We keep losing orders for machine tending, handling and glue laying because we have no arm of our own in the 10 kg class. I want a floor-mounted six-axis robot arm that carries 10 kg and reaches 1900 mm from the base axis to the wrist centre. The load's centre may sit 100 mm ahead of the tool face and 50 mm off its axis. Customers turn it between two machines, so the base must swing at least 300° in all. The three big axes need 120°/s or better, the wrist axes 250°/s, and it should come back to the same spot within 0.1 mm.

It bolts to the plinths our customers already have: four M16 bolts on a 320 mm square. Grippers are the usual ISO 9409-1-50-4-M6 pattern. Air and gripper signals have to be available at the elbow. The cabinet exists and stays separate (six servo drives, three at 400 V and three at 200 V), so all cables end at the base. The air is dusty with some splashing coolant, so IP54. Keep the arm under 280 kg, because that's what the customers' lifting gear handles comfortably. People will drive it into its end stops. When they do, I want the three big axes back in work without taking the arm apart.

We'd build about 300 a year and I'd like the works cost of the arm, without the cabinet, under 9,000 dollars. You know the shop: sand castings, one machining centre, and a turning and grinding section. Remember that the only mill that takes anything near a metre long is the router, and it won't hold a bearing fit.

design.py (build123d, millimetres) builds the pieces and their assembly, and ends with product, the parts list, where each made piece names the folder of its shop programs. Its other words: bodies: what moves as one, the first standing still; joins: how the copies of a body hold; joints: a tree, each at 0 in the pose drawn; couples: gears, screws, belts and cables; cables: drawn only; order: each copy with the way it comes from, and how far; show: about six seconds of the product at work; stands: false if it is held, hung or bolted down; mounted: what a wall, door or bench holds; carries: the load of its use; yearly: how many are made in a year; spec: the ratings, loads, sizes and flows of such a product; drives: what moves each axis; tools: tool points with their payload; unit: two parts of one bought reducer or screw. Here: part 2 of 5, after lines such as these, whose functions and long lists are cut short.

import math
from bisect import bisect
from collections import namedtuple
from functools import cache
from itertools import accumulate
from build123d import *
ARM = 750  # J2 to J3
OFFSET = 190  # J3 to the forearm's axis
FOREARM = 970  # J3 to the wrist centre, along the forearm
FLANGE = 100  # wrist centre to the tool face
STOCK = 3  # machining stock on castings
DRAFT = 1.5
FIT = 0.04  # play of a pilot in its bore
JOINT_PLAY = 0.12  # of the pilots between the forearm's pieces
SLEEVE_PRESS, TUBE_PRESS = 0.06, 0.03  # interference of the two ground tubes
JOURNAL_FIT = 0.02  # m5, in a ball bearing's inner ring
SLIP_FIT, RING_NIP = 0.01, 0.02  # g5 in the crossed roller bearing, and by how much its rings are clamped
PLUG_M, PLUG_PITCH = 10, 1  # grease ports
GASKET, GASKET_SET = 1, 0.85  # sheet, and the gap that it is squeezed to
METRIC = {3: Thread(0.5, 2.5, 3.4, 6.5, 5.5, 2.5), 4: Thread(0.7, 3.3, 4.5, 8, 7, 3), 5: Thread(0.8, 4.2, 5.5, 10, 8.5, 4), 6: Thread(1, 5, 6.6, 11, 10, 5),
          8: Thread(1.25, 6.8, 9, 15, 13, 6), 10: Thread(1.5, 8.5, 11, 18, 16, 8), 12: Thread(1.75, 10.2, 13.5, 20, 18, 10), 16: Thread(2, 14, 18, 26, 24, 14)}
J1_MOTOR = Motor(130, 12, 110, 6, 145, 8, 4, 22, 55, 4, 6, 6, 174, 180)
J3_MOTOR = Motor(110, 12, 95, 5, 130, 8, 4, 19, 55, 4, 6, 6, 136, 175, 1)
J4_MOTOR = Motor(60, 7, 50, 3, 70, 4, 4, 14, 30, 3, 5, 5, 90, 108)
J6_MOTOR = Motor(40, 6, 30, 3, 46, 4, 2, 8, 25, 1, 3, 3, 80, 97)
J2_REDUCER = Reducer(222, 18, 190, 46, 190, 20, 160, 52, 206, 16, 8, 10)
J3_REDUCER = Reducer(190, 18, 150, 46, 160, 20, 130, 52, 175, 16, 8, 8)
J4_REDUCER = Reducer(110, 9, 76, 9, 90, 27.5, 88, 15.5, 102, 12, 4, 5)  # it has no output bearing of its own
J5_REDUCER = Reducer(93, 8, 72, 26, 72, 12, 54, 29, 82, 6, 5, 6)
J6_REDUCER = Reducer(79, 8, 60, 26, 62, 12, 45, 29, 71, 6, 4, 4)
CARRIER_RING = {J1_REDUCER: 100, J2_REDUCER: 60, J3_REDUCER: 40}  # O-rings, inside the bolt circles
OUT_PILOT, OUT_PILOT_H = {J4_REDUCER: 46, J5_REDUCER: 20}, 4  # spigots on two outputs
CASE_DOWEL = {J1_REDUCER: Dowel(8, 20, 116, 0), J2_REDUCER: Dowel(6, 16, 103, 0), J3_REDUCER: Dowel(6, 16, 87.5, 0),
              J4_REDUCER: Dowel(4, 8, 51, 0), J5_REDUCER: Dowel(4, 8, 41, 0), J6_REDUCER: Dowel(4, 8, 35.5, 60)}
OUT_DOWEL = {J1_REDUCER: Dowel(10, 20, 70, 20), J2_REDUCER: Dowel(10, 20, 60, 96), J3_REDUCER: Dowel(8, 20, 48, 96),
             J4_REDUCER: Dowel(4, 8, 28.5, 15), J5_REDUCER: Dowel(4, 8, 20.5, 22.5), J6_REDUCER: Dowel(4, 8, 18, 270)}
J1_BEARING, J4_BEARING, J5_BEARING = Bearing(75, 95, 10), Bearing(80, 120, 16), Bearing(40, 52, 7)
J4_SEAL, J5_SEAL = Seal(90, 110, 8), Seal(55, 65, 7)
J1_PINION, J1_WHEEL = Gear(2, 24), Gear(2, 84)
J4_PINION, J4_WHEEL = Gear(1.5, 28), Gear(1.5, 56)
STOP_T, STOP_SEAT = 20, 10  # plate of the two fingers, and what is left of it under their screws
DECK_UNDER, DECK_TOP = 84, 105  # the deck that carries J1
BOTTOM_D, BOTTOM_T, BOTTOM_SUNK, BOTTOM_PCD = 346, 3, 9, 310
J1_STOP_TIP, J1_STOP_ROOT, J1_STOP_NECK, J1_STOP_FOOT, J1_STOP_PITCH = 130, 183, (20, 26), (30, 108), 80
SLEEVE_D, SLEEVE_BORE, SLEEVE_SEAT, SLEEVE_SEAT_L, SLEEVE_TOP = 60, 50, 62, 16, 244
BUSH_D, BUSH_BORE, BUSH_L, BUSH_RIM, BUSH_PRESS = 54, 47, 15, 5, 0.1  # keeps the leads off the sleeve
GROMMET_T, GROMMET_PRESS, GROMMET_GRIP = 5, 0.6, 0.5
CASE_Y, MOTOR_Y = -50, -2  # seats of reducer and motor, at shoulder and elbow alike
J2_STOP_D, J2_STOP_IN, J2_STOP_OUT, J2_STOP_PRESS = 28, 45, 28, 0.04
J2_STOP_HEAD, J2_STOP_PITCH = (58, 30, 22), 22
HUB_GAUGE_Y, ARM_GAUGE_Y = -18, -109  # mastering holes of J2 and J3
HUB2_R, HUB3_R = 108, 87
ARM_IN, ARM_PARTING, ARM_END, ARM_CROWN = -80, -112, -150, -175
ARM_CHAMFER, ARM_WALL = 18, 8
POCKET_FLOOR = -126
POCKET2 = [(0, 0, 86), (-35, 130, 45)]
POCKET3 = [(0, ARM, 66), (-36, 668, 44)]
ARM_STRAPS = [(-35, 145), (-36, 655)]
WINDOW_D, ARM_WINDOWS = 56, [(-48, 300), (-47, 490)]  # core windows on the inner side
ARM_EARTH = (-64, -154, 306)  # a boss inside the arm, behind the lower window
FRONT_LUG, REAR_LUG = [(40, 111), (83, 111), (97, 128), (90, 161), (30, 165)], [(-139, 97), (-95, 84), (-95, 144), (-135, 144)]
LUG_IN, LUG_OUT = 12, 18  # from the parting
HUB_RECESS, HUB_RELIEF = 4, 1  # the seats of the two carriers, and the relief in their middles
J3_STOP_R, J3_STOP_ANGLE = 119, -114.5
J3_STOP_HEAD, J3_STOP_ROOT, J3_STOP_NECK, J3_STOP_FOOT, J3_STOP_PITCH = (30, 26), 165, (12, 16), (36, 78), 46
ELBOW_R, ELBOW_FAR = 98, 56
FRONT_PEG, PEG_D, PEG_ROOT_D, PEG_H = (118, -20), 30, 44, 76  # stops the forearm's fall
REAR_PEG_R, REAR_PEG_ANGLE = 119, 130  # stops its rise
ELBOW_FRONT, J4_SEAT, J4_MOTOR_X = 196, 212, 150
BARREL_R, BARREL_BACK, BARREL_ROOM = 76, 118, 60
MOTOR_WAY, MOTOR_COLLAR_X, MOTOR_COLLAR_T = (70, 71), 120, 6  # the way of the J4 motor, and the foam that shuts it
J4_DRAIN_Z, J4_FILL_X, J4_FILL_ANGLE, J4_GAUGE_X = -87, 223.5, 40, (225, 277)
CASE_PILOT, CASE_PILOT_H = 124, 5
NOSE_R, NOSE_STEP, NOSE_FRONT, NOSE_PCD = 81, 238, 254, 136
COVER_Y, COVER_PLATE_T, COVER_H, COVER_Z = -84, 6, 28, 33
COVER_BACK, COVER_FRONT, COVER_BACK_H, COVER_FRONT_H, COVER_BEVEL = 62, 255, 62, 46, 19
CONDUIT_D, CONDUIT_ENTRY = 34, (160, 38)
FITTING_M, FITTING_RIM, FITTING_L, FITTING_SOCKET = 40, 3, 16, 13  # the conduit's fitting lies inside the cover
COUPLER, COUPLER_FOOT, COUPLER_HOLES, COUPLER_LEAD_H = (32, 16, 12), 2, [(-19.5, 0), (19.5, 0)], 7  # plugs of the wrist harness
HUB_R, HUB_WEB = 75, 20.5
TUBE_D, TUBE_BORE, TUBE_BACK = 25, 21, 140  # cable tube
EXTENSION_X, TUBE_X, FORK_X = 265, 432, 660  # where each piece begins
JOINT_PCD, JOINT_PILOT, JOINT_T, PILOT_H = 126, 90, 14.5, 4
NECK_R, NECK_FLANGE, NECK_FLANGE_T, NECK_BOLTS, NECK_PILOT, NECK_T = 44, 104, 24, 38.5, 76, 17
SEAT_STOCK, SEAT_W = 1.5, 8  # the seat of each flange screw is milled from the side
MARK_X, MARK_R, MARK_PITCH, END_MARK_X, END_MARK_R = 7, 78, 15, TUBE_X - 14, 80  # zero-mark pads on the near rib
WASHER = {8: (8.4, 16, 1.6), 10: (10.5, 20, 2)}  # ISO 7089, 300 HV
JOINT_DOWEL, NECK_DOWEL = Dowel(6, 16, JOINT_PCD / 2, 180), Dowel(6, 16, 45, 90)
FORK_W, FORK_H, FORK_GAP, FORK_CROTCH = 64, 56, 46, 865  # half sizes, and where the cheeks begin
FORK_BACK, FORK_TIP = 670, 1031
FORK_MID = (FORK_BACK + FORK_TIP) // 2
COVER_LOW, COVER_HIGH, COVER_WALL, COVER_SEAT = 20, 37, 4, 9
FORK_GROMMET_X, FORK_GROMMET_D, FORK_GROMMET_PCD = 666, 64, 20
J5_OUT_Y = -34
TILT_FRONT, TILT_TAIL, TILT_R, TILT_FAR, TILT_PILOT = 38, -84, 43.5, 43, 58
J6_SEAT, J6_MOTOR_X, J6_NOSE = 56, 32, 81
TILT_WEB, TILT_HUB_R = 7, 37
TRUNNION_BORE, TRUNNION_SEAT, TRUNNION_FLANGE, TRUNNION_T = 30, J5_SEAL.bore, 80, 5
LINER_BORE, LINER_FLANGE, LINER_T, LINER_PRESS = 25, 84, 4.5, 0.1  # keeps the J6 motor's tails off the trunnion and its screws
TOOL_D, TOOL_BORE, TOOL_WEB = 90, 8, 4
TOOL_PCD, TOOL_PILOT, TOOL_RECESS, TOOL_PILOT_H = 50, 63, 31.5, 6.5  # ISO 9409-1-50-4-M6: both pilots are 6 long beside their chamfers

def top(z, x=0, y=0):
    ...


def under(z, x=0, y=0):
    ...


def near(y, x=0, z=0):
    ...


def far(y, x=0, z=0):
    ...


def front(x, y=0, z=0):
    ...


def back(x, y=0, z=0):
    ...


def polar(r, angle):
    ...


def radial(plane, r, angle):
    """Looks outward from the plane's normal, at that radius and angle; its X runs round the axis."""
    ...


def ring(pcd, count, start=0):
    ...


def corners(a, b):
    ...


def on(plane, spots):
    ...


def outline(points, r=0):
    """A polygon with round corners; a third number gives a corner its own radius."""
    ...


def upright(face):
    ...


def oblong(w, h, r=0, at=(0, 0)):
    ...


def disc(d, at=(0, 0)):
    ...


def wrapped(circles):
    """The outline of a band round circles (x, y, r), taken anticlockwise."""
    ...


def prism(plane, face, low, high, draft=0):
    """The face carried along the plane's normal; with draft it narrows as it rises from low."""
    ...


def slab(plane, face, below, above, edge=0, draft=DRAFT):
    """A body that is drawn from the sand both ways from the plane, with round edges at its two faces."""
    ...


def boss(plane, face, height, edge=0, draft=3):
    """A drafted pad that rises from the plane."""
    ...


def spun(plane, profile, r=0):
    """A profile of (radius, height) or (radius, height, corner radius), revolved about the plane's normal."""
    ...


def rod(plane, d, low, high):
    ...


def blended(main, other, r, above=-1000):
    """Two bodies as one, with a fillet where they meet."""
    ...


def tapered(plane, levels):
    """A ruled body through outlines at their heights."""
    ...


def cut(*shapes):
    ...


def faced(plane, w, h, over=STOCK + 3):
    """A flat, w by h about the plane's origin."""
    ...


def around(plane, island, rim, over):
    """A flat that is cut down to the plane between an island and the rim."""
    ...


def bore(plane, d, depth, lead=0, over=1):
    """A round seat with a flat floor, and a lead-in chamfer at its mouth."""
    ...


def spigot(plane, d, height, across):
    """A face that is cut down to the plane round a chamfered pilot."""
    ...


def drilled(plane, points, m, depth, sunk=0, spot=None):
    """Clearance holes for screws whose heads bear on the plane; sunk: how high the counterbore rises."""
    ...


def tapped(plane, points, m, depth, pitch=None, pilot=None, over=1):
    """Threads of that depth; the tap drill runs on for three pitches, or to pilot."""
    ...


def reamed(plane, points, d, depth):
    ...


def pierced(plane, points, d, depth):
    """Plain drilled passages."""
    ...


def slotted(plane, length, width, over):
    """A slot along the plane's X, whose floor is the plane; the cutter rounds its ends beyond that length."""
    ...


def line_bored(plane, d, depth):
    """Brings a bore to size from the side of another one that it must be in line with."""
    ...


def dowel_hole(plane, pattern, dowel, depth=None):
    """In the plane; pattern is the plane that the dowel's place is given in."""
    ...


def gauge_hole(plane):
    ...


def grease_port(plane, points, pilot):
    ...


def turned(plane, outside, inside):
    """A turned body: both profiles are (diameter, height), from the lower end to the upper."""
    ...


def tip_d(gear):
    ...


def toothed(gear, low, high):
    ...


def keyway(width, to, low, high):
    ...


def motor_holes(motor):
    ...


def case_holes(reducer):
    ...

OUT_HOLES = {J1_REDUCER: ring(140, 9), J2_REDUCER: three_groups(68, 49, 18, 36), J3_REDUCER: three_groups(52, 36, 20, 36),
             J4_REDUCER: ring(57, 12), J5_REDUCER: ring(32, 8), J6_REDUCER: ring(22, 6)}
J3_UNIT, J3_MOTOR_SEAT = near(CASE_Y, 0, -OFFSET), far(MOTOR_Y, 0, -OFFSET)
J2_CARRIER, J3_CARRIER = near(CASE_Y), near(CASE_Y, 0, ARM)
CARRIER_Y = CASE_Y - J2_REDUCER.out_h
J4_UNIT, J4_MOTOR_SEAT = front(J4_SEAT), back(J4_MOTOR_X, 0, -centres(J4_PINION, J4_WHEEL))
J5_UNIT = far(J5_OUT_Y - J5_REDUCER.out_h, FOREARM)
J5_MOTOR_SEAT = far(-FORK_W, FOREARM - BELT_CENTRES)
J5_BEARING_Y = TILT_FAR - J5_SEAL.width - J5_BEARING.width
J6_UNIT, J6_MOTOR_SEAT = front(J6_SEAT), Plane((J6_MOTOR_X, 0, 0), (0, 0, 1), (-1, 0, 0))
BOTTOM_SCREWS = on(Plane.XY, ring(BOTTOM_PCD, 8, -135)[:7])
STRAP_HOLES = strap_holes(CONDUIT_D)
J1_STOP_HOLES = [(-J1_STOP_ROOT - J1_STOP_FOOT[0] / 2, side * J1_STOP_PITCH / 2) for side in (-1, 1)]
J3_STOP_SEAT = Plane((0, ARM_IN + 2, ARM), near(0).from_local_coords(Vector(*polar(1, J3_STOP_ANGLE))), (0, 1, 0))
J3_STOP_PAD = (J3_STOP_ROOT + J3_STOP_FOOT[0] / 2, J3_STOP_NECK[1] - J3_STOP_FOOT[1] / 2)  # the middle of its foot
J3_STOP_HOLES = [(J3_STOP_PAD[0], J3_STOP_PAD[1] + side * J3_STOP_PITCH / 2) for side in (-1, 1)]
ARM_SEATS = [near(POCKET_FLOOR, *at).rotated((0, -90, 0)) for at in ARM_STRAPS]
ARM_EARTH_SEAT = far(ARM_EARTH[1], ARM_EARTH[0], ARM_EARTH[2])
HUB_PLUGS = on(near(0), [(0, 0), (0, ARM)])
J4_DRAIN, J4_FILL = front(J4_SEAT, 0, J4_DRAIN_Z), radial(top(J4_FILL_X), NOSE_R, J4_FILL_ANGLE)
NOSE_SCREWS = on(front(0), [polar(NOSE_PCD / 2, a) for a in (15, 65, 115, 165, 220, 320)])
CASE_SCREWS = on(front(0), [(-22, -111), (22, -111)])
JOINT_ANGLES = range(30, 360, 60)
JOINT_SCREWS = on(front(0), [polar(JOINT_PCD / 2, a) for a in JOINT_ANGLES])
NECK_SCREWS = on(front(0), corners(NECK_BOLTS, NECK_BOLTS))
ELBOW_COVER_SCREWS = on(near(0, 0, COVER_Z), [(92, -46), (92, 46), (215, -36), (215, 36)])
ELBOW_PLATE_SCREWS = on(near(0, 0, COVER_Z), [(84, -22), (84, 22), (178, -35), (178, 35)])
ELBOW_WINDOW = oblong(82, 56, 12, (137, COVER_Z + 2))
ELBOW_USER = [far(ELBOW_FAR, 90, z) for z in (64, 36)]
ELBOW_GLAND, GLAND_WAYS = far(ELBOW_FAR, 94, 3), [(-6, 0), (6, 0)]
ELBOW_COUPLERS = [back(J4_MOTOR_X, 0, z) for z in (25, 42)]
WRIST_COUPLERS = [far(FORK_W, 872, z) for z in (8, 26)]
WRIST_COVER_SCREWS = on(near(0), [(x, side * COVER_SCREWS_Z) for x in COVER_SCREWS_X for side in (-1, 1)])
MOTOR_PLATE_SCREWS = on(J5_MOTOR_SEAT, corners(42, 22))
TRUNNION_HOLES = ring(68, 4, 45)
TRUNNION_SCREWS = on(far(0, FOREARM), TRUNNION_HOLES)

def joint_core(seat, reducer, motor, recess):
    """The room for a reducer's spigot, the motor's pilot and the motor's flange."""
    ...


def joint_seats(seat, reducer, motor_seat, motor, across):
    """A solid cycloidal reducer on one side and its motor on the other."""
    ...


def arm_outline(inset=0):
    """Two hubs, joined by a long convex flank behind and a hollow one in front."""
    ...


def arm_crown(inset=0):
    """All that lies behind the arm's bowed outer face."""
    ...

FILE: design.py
@cache
def arm_skin():
    parting = near(ARM_PARTING)
    with BuildPart() as outer:
        add(prism(parting, arm_outline(), 0, 80, DRAFT))
        add(arm_crown(), mode=Mode.INTERSECT)
        chamfer(outer.faces().sort_by(Axis.Y)[0].edges(), ARM_CHAMFER)
        fillet([e for e in outer.edges() if e.length > 100 and e.center().Y < ARM_PARTING - 5], 8)
    with BuildPart() as skin:
        add(outer.part)
        add(boss(far(ARM_PARTING), upright(arm_outline().mirror(Plane.YZ)), ARM_IN - ARM_PARTING, 3, DRAFT))
        add([slab(parting, outline(lug, 3), LUG_IN, LUG_OUT, 2) for lug in (FRONT_LUG, REAR_LUG)])  # their facets meet the J2 stop
        add(slab(parting, wrapped([(-40, 800, 16), (-64, 828, 9)]), 12, 14, 2))  # zero mark of J3
        for z, y in ((233, -176), (573, -174)):  # pads for dress-pack clamps
            add(boss(near(-168), oblong(76, 24, 9, (-41, z)), -168 - y, 1.5, 10))
        add(boss(J3_STOP_SEAT.offset(-6), oblong(J3_STOP_FOOT[0] + 4, J3_STOP_FOOT[1] + 4, 6, J3_STOP_PAD), 6 + STOCK))
        for reducer, z in ((J2_REDUCER, 0), (J3_REDUCER, ARM)):  # rooms for the reducers' cases
            r = reducer.body / 2 - 1
            cut(spun(far(0, 0, z), [(0, CARRIER_Y + 7), (r - 1, CARRIER_Y + 7, 3), (r, ARM_IN + 2), (0, ARM_IN + 2)]))
    return skin.part


@cache
def arm_room():
    """The two pockets and the hollow that joins them."""
    with BuildPart() as room:
        add(prism(near(0), arm_outline(ARM_WALL + 1), ARM_WALL - ARM_IN, 190))
        add(arm_crown(ARM_WALL), mode=Mode.INTERSECT)
        chamfer(room.faces().sort_by(Axis.Y)[0].edges(), ARM_CHAMFER - 4)
        add(prism(near(0), oblong(400, 520, at=(0, 388)), 0, 200), mode=Mode.INTERSECT)
        cut(*[prism(near(POCKET_FLOOR), oblong(400, 60, at=(0, z + way * 16)), -14, 60) for (x, z), way in zip(ARM_STRAPS, (-1, 1))])
        cut(prism(J3_STOP_SEAT, oblong(26, J3_STOP_PITCH + 26, 12, J3_STOP_PAD), -30, 0), rod(ARM_EARTH_SEAT, 18, -20, 0))
        for pocket in (POCKET2, POCKET3):
            sunk = prism(near(0), wrapped(pocket), -POCKET_FLOOR, 195)
            add(sunk.fillet(4, sunk.faces().sort_by(Axis.Y)[-1].edges()))
        add([prism(near(0), oblong(56, 60, 10, (x, z + way * 24)), 1 - POCKET_FLOOR, 161) for (x, z), way in zip(ARM_STRAPS, (1, -1))])
        add([rod(near(0, *at), WINDOW_D - 2 * STOCK, 60, 100) for at in ARM_WINDOWS])
    return room.part


def make_lower_arm():
    with BuildPart() as arm:
        add(arm_skin())
        cut(arm_room())
        for reducer, seat in ((J2_REDUCER, J2_CARRIER), (J3_REDUCER, J3_CARRIER)):
            inner = far(ARM_IN, 0, seat.origin.Z)
            bore(inner, reducer.body + 5, ARM_IN - CARRIER_Y - HUB_RECESS)
            bore(inner.offset(CARRIER_Y + HUB_RECESS - ARM_IN), reducer.out + FIT, HUB_RECESS, 1)  # pilot and face are ground
            bore(inner.offset(CARRIER_Y - ARM_IN), CARRIER_RING[reducer] - 10, HUB_RELIEF)
            drilled(near(CARRIER_Y - 13), on(seat, OUT_HOLES[reducer]), reducer.out_screw, 13, sunk=16)
            dowel_hole(far(CARRIER_Y), seat, OUT_DOWEL[reducer])
        for point in HUB_PLUGS:  # grease outlets, behind the reducers
            grease_port(near(POCKET_FLOOR, 0, point.Z), [point], CARRIER_Y - POCKET_FLOOR + 1)
        gauge_hole(front(HUB2_R, ARM_GAUGE_Y, 0))
        gauge_hole(back(-HUB3_R - 0.5, ARM_GAUGE_Y, ARM))
        tapped(near(POCKET_FLOOR), [p for seat in ARM_SEATS for p in on(seat, STRAP_HOLES)], 5, 9, pilot=11)
        for at in ARM_WINDOWS:
            bore(far(ARM_IN, *at), WINDOW_D, ARM_WALL + 1)
        tapped(ARM_EARTH_SEAT, [ARM_EARTH], 5, 8)
        pad, = on(J3_STOP_SEAT, [J3_STOP_PAD])
        faced(far(pad.Y, pad.X, pad.Z), 110, 90)
        tapped(J3_STOP_SEAT, on(J3_STOP_SEAT, J3_STOP_HOLES), 10, 19)
    return arm.part


# ================================================================ elbow
def egg(r, low, corner, half=30):
    """The outline of the J4 drive: round at the top, narrowing round the motor below."""
    return wrapped([(0, 0, r), (-half, low + corner, corner), (half, low + corner, corner)])


def cover_outline(inset=0, nose=COVER_FRONT):
    taper = (COVER_BACK_H - COVER_FRONT_H) / (COVER_FRONT - COVER_BACK)
    h0, h1 = COVER_BACK_H - inset, COVER_BACK_H - taper * (nose - COVER_BACK) - inset
    x0, x1, r = COVER_BACK + inset, nose - inset, max(16 - inset, 5)
    return outline([(x0, COVER_Z - h0, r), (x1, COVER_Z - h1, 6), (x1, COVER_Z + h1, 6), (x0, COVER_Z + h0, r)])


@cache
def elbow_skin():
    mid = near(0)
    with BuildPart() as skin:
        add(spun(near(0, 0, -OFFSET), [(0, -18), (ELBOW_R - 0.6, -18, 6), (ELBOW_R, 0), (ELBOW_R - 1.4, STOCK - CASE_Y), (0, STOCK - CASE_Y)]))
        neck = outline([(20, -OFFSET - 60, 8), (56, -OFFSET - 82, 12), (133, -OFFSET - 58, 14), (178, -OFFSET + 6, 60), (194, -OFFSET + 66, 12), (194, -70, 12), (122, -70, 12), (122, -102, 10), (20, -108, 12)])
        barrel = prism(front(0), egg(BARREL_R, -119, 22), BARREL_BACK, ELBOW_FRONT + STOCK)
        add(blended(slab(mid, neck, 34, 46, 9), barrel.fillet(8, barrel.faces().sort_by(Axis.X)[0].edges()), 4))
        add(tapered(mid, [(44, outline([(30, -118), (60, -228), (130, -232), (171, -162), (183, -108)], 4)),  # the neck's face rises to a ridge, from the barrel down to the front peg
                          (53, outline([(40, -126), (64, -220), (114, -216), (123, -154), (150, -114)], 4))]))
        add(slab(mid, outline([(COVER_BACK + 2, -20), (COVER_BACK + 8, -78), (130, -88), (130, -20)], 6), 42, 42))  # hood over the motor
        box = slab(mid, cover_outline(-2, ELBOW_FRONT - 6), ELBOW_FAR, STOCK - COVER_Y)
        add(box.fillet(5, box.faces().sort_by(Axis.Y)[-1].edges()))
        for side in (-1, 1):  # a bead runs along each flank of the barrel
            add(spun(front(0, side * 55, -62), [(0, BARREL_BACK + 1), (14, BARREL_BACK + 1, 10), (14, ELBOW_FRONT - 2, 6), (0, ELBOW_FRONT - 2)]))
        add(slab(mid, outline([(4, -OFFSET - 80), (12, -OFFSET - 102), (50, -OFFSET - 102), (72, -OFFSET - 82), (62, -OFFSET - 60)], 5), 6, 40, 3))  # lug
        add(slab(mid, wrapped([(24, -OFFSET - 101, 10), (50, -OFFSET - 115, 4)]), 4, 26, 2))  # its pointer
        hub = near(0, 0, -OFFSET)
        for peg in (FRONT_PEG, polar(REAR_PEG_R, REAR_PEG_ANGLE)):  # each peg rises from a teardrop that runs out into the hub
            root = Vector(*peg).normalized() * (ELBOW_R - 16)
            add(slab(hub, wrapped([(root.X, root.Y, PEG_ROOT_D / 2 + 10), (*peg, PEG_ROOT_D / 2 + 2)]), 6, 54, 3))
            add(spun(near(0, peg[0], peg[1] - OFFSET), [(0, 30), (PEG_ROOT_D / 2 - 2, 30), (PEG_ROOT_D / 2 - 2, 52), (PEG_D / 2 + 0.4, 55, 5), (PEG_D / 2, PEG_H, 4), (0, PEG_H)]))
    return skin.part


def motor_way(wider=0):
    """Round the J4 motor, with room above it for its two leads."""
    return oblong(MOTOR_WAY[0] + 2 * wider, MOTOR_WAY[1] + 2 * wider, 8 + wider, (0, J4_MOTOR_SEAT.origin.Z + 0.5))


@cache
def elbow_rooms():
    """The room of the J4 drive with the cable box behind it, the pocket in the neck, and the J3 seat."""
    with BuildPart() as room:
        add(rod(front(0), 2 * BARREL_ROOM, MOTOR_COLLAR_X + MOTOR_COLLAR_T + 5, 230))
        add(prism(front(0), motor_way(), BARREL_BACK - 70, 230))
        add(prism(front(0), oblong(82, 68, 8, (0, J4_MOTOR_SEAT.origin.Z - 1)), ELBOW_FRONT - 12, 230))
        add(prism(near(0), cover_outline(7, 150), -48, -COVER_Y - 16))
        add(prism(near(0), ELBOW_WINDOW, 30, 110))
    pocket = prism(near(0), outline([(101, -OFFSET - 46), (125, -OFFSET - 44), (163, -OFFSET + 14), (176, -OFFSET + 60), (88, -OFFSET + 60), (108, -OFFSET + 10)], 8), -60, 36)
    return room.part, pocket, joint_core(J3_UNIT, J3_REDUCER, J3_MOTOR, 84)


def make_elbow_housing():
    with BuildPart() as elbow:
        add(elbow_skin())
        cut(*elbow_rooms())
        joint_seats(J3_UNIT, J3_REDUCER, J3_MOTOR_SEAT, J3_MOTOR, 158)
        faced(front(ELBOW_FRONT, 0, -20), 180, 230)
        bore(front(ELBOW_FRONT), CASE_PILOT, CASE_PILOT_H + 1, 1)
        tapped(front(ELBOW_FRONT), NOSE_SCREWS + CASE_SCREWS, 6, 16)
        faced(near(COVER_Y, 126, COVER_Z), 160, 150)
        tapped(near(COVER_Y), ELBOW_PLATE_SCREWS, 5, 11)
        for port, m in zip([*ELBOW_USER, ELBOW_GLAND], (16, 12, 32)):
            tapped(port, [port.origin], m, 11, 1.5, pilot=14)
        gauge_hole(back(0.5 - ELBOW_R, HUB_GAUGE_Y, -OFFSET))
    return elbow.part


ELBOW_COVER_SEAT = near(COVER_Y - COVER_PLATE_T - GASKET_SET)


def outward(plane, points, r, middle=0):
    """For each screw near a cover's long edges, a round-ended outline that runs out over that edge."""
    spots = [plane.to_local_coords(Vector(p)) for p in points]
    return [wrapped([(p.X, p.Y, r), (p.X, p.Y + math.copysign(20, p.Y - middle), r + 1.5)]) for p in spots]


@cache
def elbow_cover_skin():
    with BuildPart() as skin:
        add(tapered(ELBOW_COVER_SEAT, [(-STOCK, cover_outline()), (COVER_H - 9, cover_outline(1)), (COVER_H, cover_outline(8, COVER_FRONT - COVER_BEVEL))]))
    return skin.part


@cache
def elbow_cover_room():
    plane = ELBOW_COVER_SEAT
    with BuildPart() as room:
        add(tapered(plane, [(-20, cover_outline(6.5)), (-STOCK - 1, cover_outline(6)), (COVER_H - 12, cover_outline(7, COVER_FRONT - 8)), (COVER_H - 5, cover_outline(12, COVER_FRONT - COVER_BEVEL + 2))]))
        fillet(room.faces().sort_by(Axis.Y)[0].edges(), 3)
        cut(*[prism(plane, face, -30, COVER_H) for face in outward(plane, ELBOW_COVER_SCREWS, 9.5, COVER_Z)])
    return room.part


def make_elbow_cover():
    plane, entry = ELBOW_COVER_SEAT, near(ELBOW_COVER_SEAT.origin.Y - COVER_H, *CONDUIT_ENTRY)
    with BuildPart() as cover:
        add(elbow_cover_skin())
        cut(elbow_cover_room())
        faced(far(plane.origin.Y, (COVER_BACK + COVER_FRONT) / 2, COVER_Z), 210, 150)
        drilled(plane.offset(COVER_H / 2), ELBOW_COVER_SCREWS, 5, COVER_H / 2 + STOCK, sunk=COVER_H / 2 + 1, spot=13)
        bore(entry, FITTING_M + 0.5, 6)
    return cover.part


@cache
def gear_case_skin():
    """Parted at the back of its flange."""
    parting = ELBOW_FRONT - CASE_PILOT_H
    with BuildPart() as skin:
        add(boss(front(parting), egg(NOSE_R + 0.5, -122, 24), J4_SEAT - parting + STOCK, 0, DRAFT))
        rear = gear_case_bosses(2 * BARREL_ROOM - 5, 65, 66, 1, 4)
        add(boss(back(parting), rear, parting - J4_MOTOR_X + STOCK, 0, DRAFT))
    return skin.part


def gear_case_room():
    with BuildPart() as room:
        add([rod(front(0), J4_REDUCER.spigot - 2 * STOCK, J4_MOTOR_X + 16, J4_SEAT + 28), rod(J4_MOTOR_SEAT, J4_MOTOR.pilot - 2 * STOCK, -33, 25)])
        add(prism(front(0), oblong(18, 16, at=(0, -41)), J4_MOTOR_X + 16, J4_MOTOR_X + 33))
    return room.part


def gear_case_bosses(d, w, h, up, r):
    """The round boss of the reducer and the square one of the motor, as one outline."""
    both = (disc(d) + oblong(w, h, 7, (0, J4_MOTOR_SEAT.origin.Z + up))).face()
    return upright(both.fillet_2d(r, [v for v in both.vertices() if abs(math.hypot(v.X, v.Y) - d / 2) < 0.01 and v.Y < -1]))

def make_j4_gear_case():
    with BuildPart() as case:
        add(gear_case_skin())
        cut(gear_case_room())
        faced(front(J4_SEAT, 0, -20), 190, 230)
        bore(J4_UNIT, J4_REDUCER.spigot + FIT, J4_SEAT - J4_MOTOR_X - 13, 0.8)
        tapped(J4_UNIT, on(J4_UNIT, case_holes(J4_REDUCER)), J4_REDUCER.screw, 10)
        dowel_hole(J4_UNIT, J4_UNIT, CASE_DOWEL[J4_REDUCER])
        grease_port(J4_DRAIN, [J4_DRAIN.origin], 12)  # outlet, from the lowest point of the pinion's room
        pierced(J4_DRAIN, [J4_DRAIN.origin], 5, 28)
        drilled(J4_UNIT, NOSE_SCREWS + CASE_SCREWS, 6, J4_SEAT - ELBOW_FRONT + CASE_PILOT_H)
        faced(back(J4_MOTOR_X, 0, -20), 150, 190)
        around(back(ELBOW_FRONT), gear_case_bosses(CASE_PILOT - FIT, 67, 72, 2, 8), egg(NOSE_R + 4, -126, 27), CASE_PILOT_H + 1)
        bore(J4_MOTOR_SEAT, J4_MOTOR.pilot + FIT, 36, 0.5)
        tapped(J4_MOTOR_SEAT, on(J4_MOTOR_SEAT, motor_holes(J4_MOTOR)), J4_MOTOR.screw, 8.5)
        bore(back(J4_MOTOR_X), 40, 7.5, 0.5)  # seat of the lip seal
        bore(back(J4_MOTOR_X + 7.5), TUBE_D + 3, 6.5)
        tapped(back(J4_MOTOR_X), [p for seat in ELBOW_COUPLERS for p in on(seat, COUPLER_HOLES)], 3, 7)
    return case.part


# ================================================================ forearm
def scoops(start, end):
    """Six hollows in which the flange screws lie."""
    r, middle = 20, JOINT_PCD / 2 + 9
    with BuildPart() as scoop:
        with BuildLine(Plane.XY.shift_origin((start, middle, 0))):
            Polyline((end - start, 0), (0, 0), (0, r), (end - start - 50, r))
            EllipticalCenterArc((end - start - 50, 0), 50, r, start_angle=0, arc_size=90)
        revolve(Face(Wire(scoop.pending_edges)), Axis((0, middle, 0), (1, 0, 0)))
    return [scoop.part.rotate(Axis.X, angle) for angle in JOINT_ANGLES]


def marks(x, r):
    """The plain round boss and the zero-mark pad on the near rib."""
    return [boss(near(20 - r), disc(25, (x + 25, 0)), 22, 2), boss(near(20 - r), oblong(12, 26, 3, (x + MARK_X, 0)), MARK_R + 20 - r, 1.5, 1)]


def mark_holes(x, r=MARK_R):
    """For the screws of a zero-mark plate."""
    tapped(near(-r), [(x, 0, side * MARK_PITCH / 2) for side in (-1, 1)], 3, 5)


@cache
def extension_skin():
    x0, x1 = EXTENSION_X, TUBE_X
    with BuildPart() as skin:
        add(spun(front(0), [(0, x0 - STOCK), (HUB_R, x0 - STOCK), (HUB_R, x0 + 24, 60), (68, x0 + 82, 90), (76, x0 + 123, 15), (75.5, x1 + PILOT_H + STOCK), (0, x1 + PILOT_H + STOCK)]))
        cut(*scoops(x0 + JOINT_T + SEAT_STOCK, x0 + 116))
        add(marks(x0, HUB_R))
        add(boss(near(22 - END_MARK_R), oblong(22, 26, 3, (END_MARK_X, 0)), 22, 1.5, 1))
    return skin.part


def extension_room():
    return spun(front(0), [(0, EXTENSION_X - 30), (41, EXTENSION_X - 30), (41, EXTENSION_X + 12), (45, EXTENSION_X + 24, 8), (45, TUBE_X - 24, 8), (38, TUBE_X - 10), (38, TUBE_X + 35), (0, TUBE_X + 35)])


def joint_socket(x, m):
    """The rear face of a forearm piece: a recess for the pilot, a dowel hole, and six screw holes with milled seats."""
    faced(back(x), 176, 176)
    bore(back(x), JOINT_PILOT, PILOT_H + 1, 0.8)
    drilled(back(x), JOINT_SCREWS, m, JOINT_T + SEAT_STOCK)
    dowel_hole(back(x), front(0), JOINT_DOWEL)
    across = WASHER[m][1] + 1
    for angle in JOINT_ANGLES:
        slotted(radial(front(x + JOINT_T + SEAT_W / 2), (JOINT_PCD - across) / 2, angle), across, SEAT_W, 30)


def make_extension():
    with BuildPart() as extension:
        add(extension_skin())
        cut(extension_room())
        joint_socket(EXTENSION_X, 8)
        spigot(front(TUBE_X), JOINT_PILOT - JOINT_PLAY, PILOT_H, 170)
        tapped(front(TUBE_X), JOINT_SCREWS, 10, 23, pilot=66)  # drilled through, as a way for the key to the rear screws
        dowel_hole(front(TUBE_X), front(0), JOINT_DOWEL)
        gauge_hole(far(HUB_R, J4_GAUGE_X[1]))
        mark_holes(EXTENSION_X + MARK_X)
        mark_holes(END_MARK_X, END_MARK_R)
    return extension.part


@cache
def tube_skin():
    x0, x1 = TUBE_X, FORK_X
    with BuildPart() as skin:
        add(spun(front(0), [(0, x0 - STOCK), (75.5, x0 - STOCK), (73, x0 + 26, 70), (NECK_R, x0 + 86, 40), (NECK_R, x1 - NECK_FLANGE_T - 3), (NECK_R + 3, x1 - NECK_FLANGE_T), (NECK_R + 3, x1), (0, x1)]))
        cut(*scoops(x0 + JOINT_T + SEAT_STOCK, x0 + 130))
        add(marks(x0, 75))
        flange = prism(front(0), oblong(NECK_FLANGE, NECK_FLANGE, 18), x1 - NECK_FLANGE_T, x1 + PILOT_H + STOCK)
        add(flange.fillet(4, flange.faces().sort_by(Axis.X)[0].edges()))
    return skin.part


def tube_room():
    return spun(front(0), [(0, TUBE_X - 30), (41, TUBE_X - 30), (41, TUBE_X + 50, 30), (NECK_R - 7, TUBE_X + 80, 30), (NECK_R - 7, FORK_X - 24, 8), (31, FORK_X - 12), (31, FORK_X + 35), (0, FORK_X + 35)])


def make_forearm_tube():
    with BuildPart() as tube:
        add(tube_skin())
        cut(tube_room())
        joint_socket(TUBE_X, 10)
        spigot(front(FORK_X), NECK_PILOT - JOINT_PLAY, PILOT_H, 150)
        drilled(front(FORK_X), NECK_SCREWS, 8, NECK_FLANGE_T)
        dowel_hole(front(FORK_X), front(0), NECK_DOWEL)
        mark_holes(TUBE_X + MARK_X)
        inner, outer = NECK_BOLTS - WASHER[8][1] / 2 - 0.5, NECK_FLANGE / 2 + 2
        for y, z in corners((inner + outer) / 2, inner):  # seats of the fork screws
            slotted(Plane((FORK_X - NECK_T - SEAT_W / 2, y, z), (0, 1, 0), (0, 0, z)), outer - inner, SEAT_W, 30)
    return tube.part


def fork_outline(inset=0, start=FORK_BACK, end=FORK_TIP, point=16, nose=31):
    """The side of the wrist: pointed at the back, with a bevelled nose."""
    h, x0, x1 = FORK_H - inset, start + inset, end - inset
    upper = [(x1, 0.33 * h, 10), (x1 - nose, h, 10), (x0 + point, h, 6), (x0, 0.2 * h, 10)]
    return outline(upper + [(x, -z, r) for x, z, r in upper[::-1]])


@cache
def fork_skin():
    with BuildPart() as skin:
        add(prism(near(0), fork_outline(), -80, 80))
        add(slab(Plane.XY, oblong(FORK_TIP - FORK_BACK - 0.2, 2 * (FORK_W + STOCK), at=((FORK_BACK + FORK_TIP) / 2, 0)), 60, 60, 0, 1.2), mode=Mode.INTERSECT)
        neck = prism(front(0), oblong(NECK_FLANGE + 1, NECK_FLANGE, 18), FORK_X - 10, FORK_BACK + 22)
        add(neck & slab(Plane.XY, oblong(80, NECK_FLANGE, at=(FORK_X - STOCK + 40, 0)), 60, 60, 0, 1.2))
        gap = lambda wider: oblong(260 + 2 * wider, 2 * (FORK_GAP + wider), 14 + wider, (FORK_CROTCH + 130, 0))
        cut(tapered(Plane.XY, [(-60, gap(1.3)), (0, gap(0)), (60, gap(1.3))]))
    return skin.part


@cache
def fork_room():
    """The motor room, with its windows under both covers and the cable way."""
    x0, x1 = FORK_X + 30, FORK_CROTCH - 13
    with BuildPart() as room:
        add(prism(near(0), oblong(x1 - x0, 2 * FORK_H - 14, 10, ((x0 + x1) / 2, 0)), -FORK_GAP - 1, FORK_GAP + 1))
        fillet(room.edges().filter_by(Plane.XZ), 4)
        add(prism(near(0), oblong(140, 74, 10, (776, 0)), -90, -30))
        add(prism(near(0), oblong(54, 74, 10, (733, 0)), 30, 90))
        add([prism(near(0), oblong(w, h, r, (J5_MOTOR_SEAT.origin.X - shift, 0)), 30, 90) for w, h, r, shift in ((68, 68, 8, 0), (30, 24, 4, 25))])
        add(rod(front(0), 60, FORK_X - 30, x0 + 10))
    return room.part


def cheek_core():
    r1, r2 = J5_REDUCER.body / 2 - STOCK, TRUNNION_SEAT / 2 - STOCK
    return spun(far(0, FOREARM), [(0, -90), (r1, -90), (r1, -20), (r2, 20), (r2, 90), (0, 90)])


def make_wrist_fork():
    with BuildPart() as fork:
        add(fork_skin())
        cut(fork_room(), cheek_core())
        for side, way in ((-1, near), (1, far)):
            faced(way(side * FORK_W, FORK_MID), 390, 136)
            tapped(way(side * FORK_W), WRIST_COVER_SCREWS, 4, 12)
        seat = near(J5_UNIT.origin.Y + J5_REDUCER.flange_t, FOREARM)
        bore(near(-FORK_W, FOREARM), J5_REDUCER.flange + 1.5, FORK_W + seat.origin.Y)
        bore(seat, J5_REDUCER.body + FIT, 11, 0.5)
        tapped(seat, on(J5_UNIT, case_holes(J5_REDUCER)), J5_REDUCER.screw, 11)
        dowel_hole(seat, J5_UNIT, CASE_DOWEL[J5_REDUCER])
        tapped(near(-FORK_W), MOTOR_PLATE_SCREWS, 4, 10)
        bore(far(FORK_W, FOREARM), TRUNNION_SEAT - 0.6, FORK_W - FORK_GAP + 3, 0.8)
        line_bored(near(FORK_GAP, FOREARM), TRUNNION_SEAT, FORK_W - FORK_GAP + 1)
        tapped(far(FORK_W), TRUNNION_SCREWS, 4, 11)
        tapped(far(FORK_W), [p for plug in WRIST_COUPLERS for p in on(plug, COUPLER_HOLES)], 3, 7)
        for side in (-1, 1):  # one gauge on the tool flange reaches both, and masters J5 and J6 together
            gauge_hole(front(FORK_TIP, side * (FORK_W + FORK_GAP) / 2))
        faced(back(FORK_X), 126, 126)
        bore(back(FORK_X), NECK_PILOT, PILOT_H + 1, 0.8)
        bore(back(FORK_X + PILOT_H + 1), FORK_GROMMET_D, FORK_GROMMET_X + GROMMET_T - FORK_X - PILOT_H - 1, 0.5)
        tapped(back(FORK_X), NECK_SCREWS, 8, 19)
        dowel_hole(back(FORK_X), front(0), NECK_DOWEL)
    return fork.part


WRIST_COVER_SEAT = near(-FORK_W - GASKET_SET)


@cache
def wrist_cover_skin():
    """A low lid, raised over the belt, with a scallop at each screw."""
    plane = WRIST_COVER_SEAT
    with BuildPart() as skin:
        add(tapered(plane, [(-STOCK, fork_outline()), (10, fork_outline(0.4)), (COVER_LOW, fork_outline(6, end=FORK_TIP - 8))]))
        add(tapered(plane, [(COVER_LOW, fork_outline(6.5, 733, FORK_TIP - 8, 19)), (COVER_HIGH, fork_outline(15, 752, FORK_TIP - 22, 16, 22))]))
        cut(*[prism(plane, face, COVER_SEAT + 1.5, COVER_HIGH + 1, -2) for face in outward(plane, WRIST_COVER_SCREWS, 5.5)])
    return skin.part


@cache
def wrist_cover_room():
    plane, t = WRIST_COVER_SEAT, COVER_WALL
    with BuildPart() as room:
        add(tapered(plane, [(-20, fork_outline(7.5)), (-STOCK - 1, fork_outline(7)), (9, fork_outline(7.4)), (COVER_LOW - t, fork_outline(9.5, end=FORK_TIP - 8))]))
        add(tapered(plane, [(COVER_LOW - t, fork_outline(10, 735, FORK_TIP - 9, 19)), (COVER_HIGH - t, fork_outline(18, 754, FORK_TIP - 20, 16, 22))]))
        fillet(room.faces().sort_by(Axis.Y)[0].edges(), 2.5)
        cut(*[prism(plane, face, -30, COVER_HIGH) for face in outward(plane, WRIST_COVER_SCREWS, 10)])
    return room.part


def make_wrist_cover():
    plane = WRIST_COVER_SEAT
    with BuildPart() as cover:
        add(wrist_cover_skin())
        cut(wrist_cover_room())
        faced(far(plane.origin.Y, FORK_MID), 390, 136)
        drilled(plane.offset(COVER_SEAT), WRIST_COVER_SCREWS, 4, COVER_SEAT + STOCK, sunk=2, spot=9)
    return cover.part


# ================================================================ tilt housing
@cache
def tilt_skin():
    with BuildPart() as skin:
        add(spun(front(0), [(0, 12), (34, 12), (TILT_R, 21, 4), (TILT_R, TILT_FRONT + STOCK), (0, TILT_FRONT + STOCK)]))
        cut(prism(near(J5_OUT_Y - 2 - STOCK), oblong(100, 100), 0, 10))
        add(slab(near(0), oblong(30 - TILT_TAIL, 78, 20, ((30 + TILT_TAIL) / 2, 0)), 32, 29, 10))
        add(spun(near(0), [(0, -TILT_FAR - STOCK), (TILT_HUB_R - 1, -TILT_FAR - STOCK), (TILT_HUB_R, 0), (33, 2 + STOCK - J5_OUT_Y), (0, 2 + STOCK - J5_OUT_Y)]))
    return skin.part


@cache
def tilt_room():
    """The room of the J6 motor."""
    with BuildPart() as room:
        add(prism(near(0), oblong(22 - TILT_TAIL, 64, 13, ((34 + TILT_TAIL) / 2, 0)), -26, 22.5))
        fillet(room.edges().filter_by(Plane.XZ), 3)
        add([rod(front(0), 53, 20, 70), rod(far(0), 40, 0, 70), prism(front(0), oblong(20, 22, 2, (17.5, 0)), TILT_TAIL + 14, 26)])
    return room.part


def make_tilt_housing():
    with BuildPart() as tilt:
        add(tilt_skin())
        cut(tilt_room())
        faced(front(TILT_FRONT), 110, 110)
        bore(front(TILT_FRONT), TILT_PILOT, 14, 0.5)
        tapped(front(TILT_FRONT), on(J6_UNIT, case_holes(J6_REDUCER)), J6_REDUCER.screw, 13)
        dowel_hole(front(TILT_FRONT), J6_UNIT, CASE_DOWEL[J6_REDUCER])
        faced(near(J5_OUT_Y - 2), 120, 100)
        bore(near(J5_OUT_Y - 2), J5_REDUCER.out + 1, 2)
        dowel_hole(near(J5_OUT_Y), far(0), OUT_DOWEL[J5_REDUCER], TILT_WEB + 1)
        drilled(near(J5_OUT_Y), on(far(0), OUT_HOLES[J5_REDUCER]), J5_REDUCER.out_screw, 12)
        faced(far(TILT_FAR), 120, 100)
        bore(far(TILT_FAR), J5_SEAL.outside, J5_SEAL.width, 0.5)
        bore(far(TILT_FAR - J5_SEAL.width), J5_BEARING.outside, J5_BEARING.width + 4, 0.5)  # the outer ring floats
        bore(far(J5_BEARING_Y - 4), 46, J5_BEARING_Y - 4 - J5_OUT_Y - TILT_WEB)
        bore(far(J5_OUT_Y + TILT_WEB), OUT_PILOT[J5_REDUCER] + FIT, TILT_WEB + 1, 0.5)  # the reducer's pilot, in one setting with the bearing's seat
    return tilt.part


# ================================================================ turned pieces, each about its own Z
def make_cable_sleeve():
    """Lines the J1 bore."""
    length, seat = SLEEVE_TOP - DECK_UNDER, SLEEVE_SEAT + SLEEVE_PRESS
    with BuildPart() as sleeve:
        turned(Plane.XY, [(seat, 0), (seat, SLEEVE_SEAT_L - 1), (seat - 1, SLEEVE_SEAT_L), (SLEEVE_D, SLEEVE_SEAT_L), (SLEEVE_D, length - 5), (SLEEVE_D - 4, length)],
               [(BUSH_D + 1.6, 0), (BUSH_D, 0.8), (BUSH_D, BUSH_L + 1), (SLEEVE_BORE, BUSH_L + 1), (SLEEVE_BORE, length - 1.5), (SLEEVE_BORE + 3, length)])
    return sleeve.part


def make_sleeve_bush():
    """The bell mouth over which the harness enters the sleeve."""
    seat = BUSH_D + BUSH_PRESS
    with BuildPart() as bush:
        turned(Plane.XY, [(SLEEVE_D - 1, -BUSH_RIM), (SLEEVE_D, 0.5 - BUSH_RIM), (SLEEVE_D, 0), (seat, 0), (seat, BUSH_L - 1.5), (seat - 1.2, BUSH_L)],
               [(BUSH_BORE + 9, -BUSH_RIM), (BUSH_BORE + 4, 1.5 - BUSH_RIM), (BUSH_BORE + 1, -1), (BUSH_BORE, 2), (BUSH_BORE, BUSH_L - 2), (BUSH_BORE + 2, BUSH_L)])
    return bush.part


def make_j2_stop():
    """Pressed into the turret up to the floor of its bore; the two threads in its head take a puller."""
    (length, width, thick), d, out = J2_STOP_HEAD, J2_STOP_D + J2_STOP_PRESS, J2_STOP_OUT
    with BuildPart() as post:
        turned(Plane.XY, [(d - 1.6, -J2_STOP_IN), (d, 2 - J2_STOP_IN), (d, out - 2), (width - 1, out), (length - 8, out), (length, out + 4), (length, out + thick - 3), (length - 6, out + thick)],
               [(0, -J2_STOP_IN), (0, out + thick)])
        for side, way in ((-1, near), (1, far)):
            faced(way(side * width / 2, 0, out + thick / 2), length + 12, thick + 20, over=length / 2)
        tapped(top(out + thick), [(side * J2_STOP_PITCH / 2, 0, 0) for side in (-1, 1)], 8, 10)
    return post.part


J1_WHEEL_T, J1_WHEEL_WEB, J1_HUB_PILOT, J1_WHEEL_HOLES = 18, 8, 80, ring(92, 6)
J1_PINION_L, J1_PINION_T, J4_GEAR_T, J4_PINION_L = 45.5, 21, 13, 24.5
J4_INPUT_X, J4_INPUT_D, J4_WHEEL_HOLES, J4_WHEEL_WEB = J4_SEAT - 33.5, 42, ring(35.5, 6), 10.5


def make_j1_wheel():
    d, t = tip_d(J1_WHEEL), J1_WHEEL_T
    with BuildPart() as wheel:
        turned(Plane.XY, [(d - 1.6, 0), (d, 0.8), (d, t - 0.8), (d - 1.6, t)],
               [(J1_HUB_PILOT + 1.6, 0), (J1_HUB_PILOT + FIT, 0.8), (J1_HUB_PILOT + FIT, J1_WHEEL_WEB), (142, J1_WHEEL_WEB), (146, t)])
        drilled(top(J1_WHEEL_WEB), on(Plane.XY, J1_WHEEL_HOLES), 6, J1_WHEEL_WEB)
        toothed(J1_WHEEL, 0, t)
    return wheel.part


def key_top(motor):
    return motor.shaft / 2 + 0.4 * motor.key


def pinion(gear, motor, face, length, hub):
    d, hole = tip_d(gear), motor.shaft + 0.02
    with BuildPart() as part:
        turned(Plane.XY, [(d - 2, 0), (d, 1), (d, face - 1), (d - 2, face), (hub, face), (hub, length - 0.5), (hub - 1, length)],
               [(hole + 1, 0), (hole, 0.5), (hole, length - 0.8), (hole + 1.6, length)])
        keyway(motor.key + 0.02, key_top(motor) + 0.3, 0, length)
        toothed(gear, 0, face)
    return part.part


def make_j1_pinion():
    return pinion(J1_PINION, J1_MOTOR, J1_PINION_T, J1_PINION_L, 37)


def make_j4_pinion():
    return pinion(J4_PINION, J4_MOTOR, J4_GEAR_T + 0.5, J4_PINION_L, 26)


def make_j4_wheel():
    d, t = tip_d(J4_WHEEL), J4_GEAR_T
    with BuildPart() as wheel:
        turned(Plane.XY, [(d - 1.2, 0), (d, 0.6), (d, t - 0.6), (d - 1.2, t)],
               [(29, 0), (29, J4_WHEEL_WEB), (J4_INPUT_D + FIT, J4_WHEEL_WEB), (J4_INPUT_D + FIT, t - 0.5), (J4_INPUT_D + 1, t)])
        drilled(under(0), on(Plane.XY, J4_WHEEL_HOLES), 3, J4_WHEEL_WEB)
        toothed(J4_WHEEL, 0, t)
    return wheel.part


# The crossed roller bearing takes all of the forearm's moment: 170 N m at rest, 350 in a quick move, 700 at the peak of J3; it bears 2080 N m
# Its rings come 16 +0/-0.10 and 16 +0/-0.075 wide. Each bearing, nose and hub is therefore measured, and the spacer (outer ring) and the shim (inner ring)
# are ground to suit from 0.3 of stock, so that both rings are nipped by 0.01 to 0.03 when nose and hub are screwed home
J4_OUT_X, J4_SHIM_T = J4_SEAT + J4_REDUCER.out_h, 1.7
J4_SHOULDER_X, HUB_RIM = J4_OUT_X + J4_BEARING.width - RING_NIP, NOSE_FRONT + 1.5
HUB_SHOULDER_X = J4_SHOULDER_X + J4_SHIM_T
HUB_JOURNAL, TUBE_SEAT_X = J4_BEARING.bore - SLIP_FIT, J4_OUT_X + OUT_PILOT_H + 1


def make_j4_nose():
    """Holds the output bearing and the seal of the forearm; z is the forearm's x."""
    seat, seal, stop = J4_BEARING.outside, J4_SEAL.outside, NOSE_FRONT - J4_SEAL.width
    with BuildPart() as nose:
        turned(Plane.XY, [(2 * NOSE_R, J4_SEAT), (2 * NOSE_R, NOSE_STEP - 3), (2 * NOSE_R - 6, NOSE_STEP), (2 * BARREL_R, NOSE_STEP), (2 * BARREL_R, NOSE_FRONT - 1.5), (2 * BARREL_R - 3, NOSE_FRONT)],
               [(seat + 1.6, J4_SEAT), (seat, J4_SEAT + 0.8), (seat, J4_SHOULDER_X), (seal - 4, J4_SHOULDER_X), (seal - 4, stop), (seal, stop), (seal, NOSE_FRONT - 1.5), (seal + 1, NOSE_FRONT)])
        drilled(top(NOSE_STEP), [(p.Y, p.Z, 0) for p in NOSE_SCREWS], 6, NOSE_STEP - J4_SEAT, sunk=NOSE_FRONT - NOSE_STEP + 1)
        grease_port(J4_FILL, [J4_FILL.origin], 13)  # inlet
        pierced(J4_FILL, [J4_FILL.origin], 4, NOSE_R - seat / 2 + 1)
        gauge_hole(radial(top(J4_GAUGE_X[0]), NOSE_R, 0))
    return nose.part


def make_j4_spacer():
    """Centres the nose on the reducer and clamps the bearing's outer ring; grease enters by its step and four holes; z is the forearm's x."""
    d, hole, step = J4_BEARING.outside - FIT, J4_REDUCER.flange + FIT, J4_FILL_X - 3.5
    with BuildPart() as spacer:
        turned(Plane.XY, [(d - 1, J4_SEAT), (d, J4_SEAT + 0.5), (d, step - 0.5), (d - 1, step), (d - 3, step), (d - 3, J4_OUT_X)], [(hole + 1.6, J4_SEAT), (hole, J4_SEAT + 0.8), (hole, J4_OUT_X)])
        for angle in range(0, 360, 90):
            way = radial(top(J4_FILL_X), (d - 3) / 2, angle)
            pierced(way, [way.origin], 3, 5)
    return spacer.part


def make_j4_hub():
    """The forearm's flange; its screws clamp the shim and the bearing's inner ring against the output of the J4 reducer; z is the forearm's x."""
    low, rim, high, floor = J4_OUT_X, HUB_RIM, EXTENSION_X + PILOT_H, J4_OUT_X + HUB_WEB
    pilot, recess, track = JOINT_PILOT - JOINT_PLAY, OUT_PILOT[J4_REDUCER] + FIT, J4_SEAL.bore
    with BuildPart() as hub:
        turned(Plane.XY, [(HUB_JOURNAL - 1.6, low), (HUB_JOURNAL, low + 1), (HUB_JOURNAL, HUB_SHOULDER_X), (track - 2, HUB_SHOULDER_X), (track, HUB_SHOULDER_X + 1.8), (track, rim),
                          (2 * HUB_R - 3, rim), (2 * HUB_R, rim + 1.5), (2 * HUB_R, EXTENSION_X - 1), (2 * HUB_R - 2, EXTENSION_X), (pilot, EXTENSION_X), (pilot, high - 0.8), (pilot - 1.6, high)],
               [(recess + 1.2, low), (recess, low + 0.6), (recess, TUBE_SEAT_X), (TUBE_D, TUBE_SEAT_X), (TUBE_D, floor - 0.5), (TUBE_D + 1, floor), (70, floor), (70, high - 1), (72, high)])
        drilled(top(floor), on(Plane.XY, OUT_HOLES[J4_REDUCER]), J4_REDUCER.out_screw, HUB_WEB)
        tapped(top(EXTENSION_X), [(p.Y, p.Z, 0) for p in JOINT_SCREWS], 8, EXTENSION_X - rim + 2.5)
        dowel_hole(under(low), Plane.XY, OUT_DOWEL[J4_REDUCER])
        dowel_hole(top(EXTENSION_X), Plane.XY, JOINT_DOWEL, EXTENSION_X - rim + 1)
    return hub.part


def make_cable_tube():
    """Lines the bore of J4 and turns with the forearm; z is the forearm's x."""
    floor, d = J4_OUT_X + HUB_WEB, TUBE_D - FIT
    with BuildPart() as tube:
        turned(Plane.XY, [(d - 1.6, TUBE_BACK), (d, TUBE_BACK + 3), (d, TUBE_SEAT_X - 1), (TUBE_D + TUBE_PRESS, TUBE_SEAT_X), (TUBE_D + TUBE_PRESS, floor), (TUBE_D + 4, floor), (TUBE_D + 4, floor + 3)],
               [(TUBE_BORE + 1, TUBE_BACK), (TUBE_BORE, TUBE_BACK + 1), (TUBE_BORE, floor + 1.5), (TUBE_BORE + 3, floor + 3)])
    return tube.part


TRUNNION_D, TRUNNION_TIP, TRUNNION_SHOULDER = J5_BEARING.bore + JOURNAL_FIT, J5_BEARING_Y - 0.5, J5_BEARING_Y + J5_BEARING.width


def make_trunnion():
    """The hollow pin of the far cheek; it takes its bearing with it through the cheek and the seal; z is the fork's y."""
    tip, step, high, seat = TRUNNION_TIP, TRUNNION_SHOULDER, FORK_W + TRUNNION_T, TRUNNION_SEAT - FIT
    with BuildPart() as pin:
        turned(Plane.XY, [(TRUNNION_D - 1.2, tip), (TRUNNION_D, tip + 1), (TRUNNION_D, step), (TRUNNION_D + 4, step), (TRUNNION_D + 4, step + 0.5), (seat - 1.6, step + 0.5), (seat, step + 1.5), (seat, FORK_W),
                          (TRUNNION_FLANGE, FORK_W), (TRUNNION_FLANGE, high - 0.5), (TRUNNION_FLANGE - 1, high)],
               [(TRUNNION_BORE + 5, tip), (TRUNNION_BORE, tip + 2.5), (TRUNNION_BORE, high - 4), (TRUNNION_BORE + 8, high)])
        drilled(top(high), on(Plane.XY, TRUNNION_HOLES), 4, TRUNNION_T)
    return pin.part


def make_trunnion_liner():
    """Has a bell mouth at each end, and a flange that lies round the heads of the trunnion's screws; z is the fork's y."""
    tip, low, d, hole = TRUNNION_TIP, FORK_W + TRUNNION_T, TRUNNION_BORE + LINER_PRESS, LINER_BORE
    high = low + LINER_T
    with BuildPart() as liner:
        turned(Plane.XY, [(d - 1.2, tip), (d, tip + 1.5), (d, low - 3.5), (d + 7, low), (LINER_FLANGE, low), (LINER_FLANGE, high - 1), (LINER_FLANGE - 2, high)],
               [(hole + 2.5, tip), (hole + 0.8, tip + 1.2), (hole, tip + 3.5), (hole, low - 5), (hole + 1.5, low - 1), (hole + 5, low + 2), (hole + 11, high)])
        pierced(top(high), on(Plane.XY, TRUNNION_HOLES), METRIC[4].spot, LINER_T + 0.5)
    return liner.part


def make_j6_motor_plate():
    """Carries the J6 motor behind and its reducer in front; z is the distance from J5."""
    floor, seat = J6_SEAT - J6_REDUCER.spigot_h - 0.5, J6_REDUCER.spigot + FIT
    with BuildPart() as plate:
        turned(Plane.XY, [(TILT_PILOT - 1.6, J6_MOTOR_X), (TILT_PILOT - FIT, J6_MOTOR_X + 0.8), (TILT_PILOT - FIT, TILT_FRONT), (2 * TILT_R - 1, TILT_FRONT), (2 * TILT_R, TILT_FRONT + 0.5), (2 * TILT_R, J6_SEAT - 0.5), (2 * TILT_R - 1, J6_SEAT)],
               [(J6_MOTOR.pilot + 1, J6_MOTOR_X), (J6_MOTOR.pilot + FIT, J6_MOTOR_X + 0.5), (J6_MOTOR.pilot + FIT, floor), (seat, floor), (seat, J6_SEAT - 0.5), (seat + 1, J6_SEAT)])
        drilled(top(J6_SEAT), on(Plane.XY, case_holes(J6_REDUCER)), 4, J6_SEAT - TILT_FRONT)
        dowel_hole(top(J6_SEAT), Plane.XY, CASE_DOWEL[J6_REDUCER], J6_SEAT - TILT_FRONT + 1)
        tapped(top(floor), [(p.Y, p.Z, 0) for p in on(J6_MOTOR_SEAT, motor_holes(J6_MOTOR))], 4, floor - J6_MOTOR_X + 1.5)
    return plate.part


J6_CLAMP = J6_NOSE - 5


def make_j6_nose():
    """Clamps and shields the J6 reducer; z is the distance from J5."""
    low, seat, step = J6_SEAT + 0.3, J6_REDUCER.flange + FIT, J6_SEAT + J6_REDUCER.flange_t
    with BuildPart() as nose:
        turned(Plane.XY, [(2 * TILT_R - 1, low), (2 * TILT_R, low + 0.5), (2 * TILT_R, J6_NOSE - 9), (2 * TILT_R - 5, J6_NOSE)],
               [(seat + 1, low), (seat, low + 0.5), (seat, step), (J6_REDUCER.body + 0.6, step), (J6_REDUCER.body + 0.6, J6_NOSE)])
        drilled(top(J6_CLAMP), on(Plane.XY, case_holes(J6_REDUCER)), 4, J6_CLAMP - step, sunk=6)
    return nose.part


J6_OUT_X = J6_SEAT + J6_REDUCER.out_h


def make_tool_flange():
    """ISO 9409-1-50-4-M6; z is the distance from J5."""
    low, seat, floor = J6_OUT_X - 2, J6_REDUCER.out + FIT, FLANGE - TOOL_PILOT_H
    with BuildPart() as flange:
        turned(Plane.XY, [(TOOL_D - 2, low), (TOOL_D, low + 1), (TOOL_D, floor - 1), (TOOL_D - 2, floor), (TOOL_PILOT, floor), (TOOL_PILOT, FLANGE - 0.5), (TOOL_PILOT - 1, FLANGE)],
               [(seat + 1, low), (seat, low + 0.5), (seat, J6_OUT_X), (TOOL_BORE, J6_OUT_X), (TOOL_BORE, floor), (TOOL_RECESS, floor), (TOOL_RECESS, FLANGE - 0.5), (TOOL_RECESS + 1, FLANGE)])
        drilled(top(J6_OUT_X + TOOL_WEB), on(Plane.XY, OUT_HOLES[J6_REDUCER]), J6_REDUCER.out_screw, TOOL_WEB, sunk=floor - J6_OUT_X - TOOL_WEB + 1)  # inside the recess, whose wall stays whole
        dowel_hole(under(J6_OUT_X), Plane.XY, OUT_DOWEL[J6_REDUCER])
        tapped(top(FLANGE), on(Plane.XY, ring(TOOL_PCD, 4, 45)), 6, 10, pilot=12)
        tapped(top(floor), [(0, 0, 0)], PLUG_M, floor - J6_OUT_X + 2, PLUG_PITCH)  # grease port of J6
        reamed(top(FLANGE), [(0, TOOL_PCD / 2, 0)], 6, 9)
    return flange.part


# ================================================================ sheet pieces, each flat on its own XY
def flat(face, thickness, holes=(), cutouts=()):
    """A laser blank; holes are (x, y, diameter)."""
    add(prism(Plane.XY, face, 0, thickness))
    cut(*[prism(Plane.XY, opening, -1, thickness + 1) for opening in [*(disc(d, (x, y)) for x, y, d in holes), *cutouts]])

def local(plane, points, d=None):
    spots = [plane.to_local_coords(Vector(p)) for p in points]
    return [(p.X, p.Y, d or 0) for p in spots]


def make_bottom_cover():
    with BuildPart() as cover:
        flat(disc(BOTTOM_D), BOTTOM_T, local(under(0), BOTTOM_SCREWS, METRIC[5].clear))
    return cover.part


def finger(profile, holes, m):
    """A stop that is cut from plate, with two sunk screws in its foot."""
    with BuildPart() as stop:
        flat(outline(profile), STOP_T)
        drilled(top(STOP_SEAT), on(Plane.XY, holes), m, STOP_SEAT, sunk=STOP_T - STOP_SEAT + 1)
    return stop.part


def both_sides(half):
    return half + [(x, -y, r) for x, y, r in half[::-1]]


def make_j1_stop():
    """Lies in the way of the turret's stop screw."""
    (tip, root), (depth, width) = J1_STOP_NECK, J1_STOP_FOOT
    return finger(both_sides([(-J1_STOP_TIP, tip / 2, 4), (-J1_STOP_ROOT, root / 2, 6), (-J1_STOP_ROOT, width / 2, 5), (-J1_STOP_ROOT - depth, width / 2, 5)]), J1_STOP_HOLES, 12)


def make_j3_stop():
    """Its head lies in the way of the elbow's two pegs; x is the distance from J3."""
    (length, width), (tip, root), (depth, across) = J3_STOP_HEAD, J3_STOP_NECK, J3_STOP_FOOT
    chin, heel, right, left = J3_STOP_R + length / 2, J3_STOP_ROOT + depth, J3_STOP_PAD[1] - across / 2, J3_STOP_PAD[1] + across / 2
    neck = both_sides([(J3_STOP_ROOT, root / 2, 5), (chin, tip / 2, 4), (chin, width / 2, 2), (chin - length, width / 2, 4)])
    return finger(neck + [(J3_STOP_ROOT, right, 5), (heel, right, 5), (heel, left, 5), (J3_STOP_ROOT, left, 2)], J3_STOP_HOLES, 10)
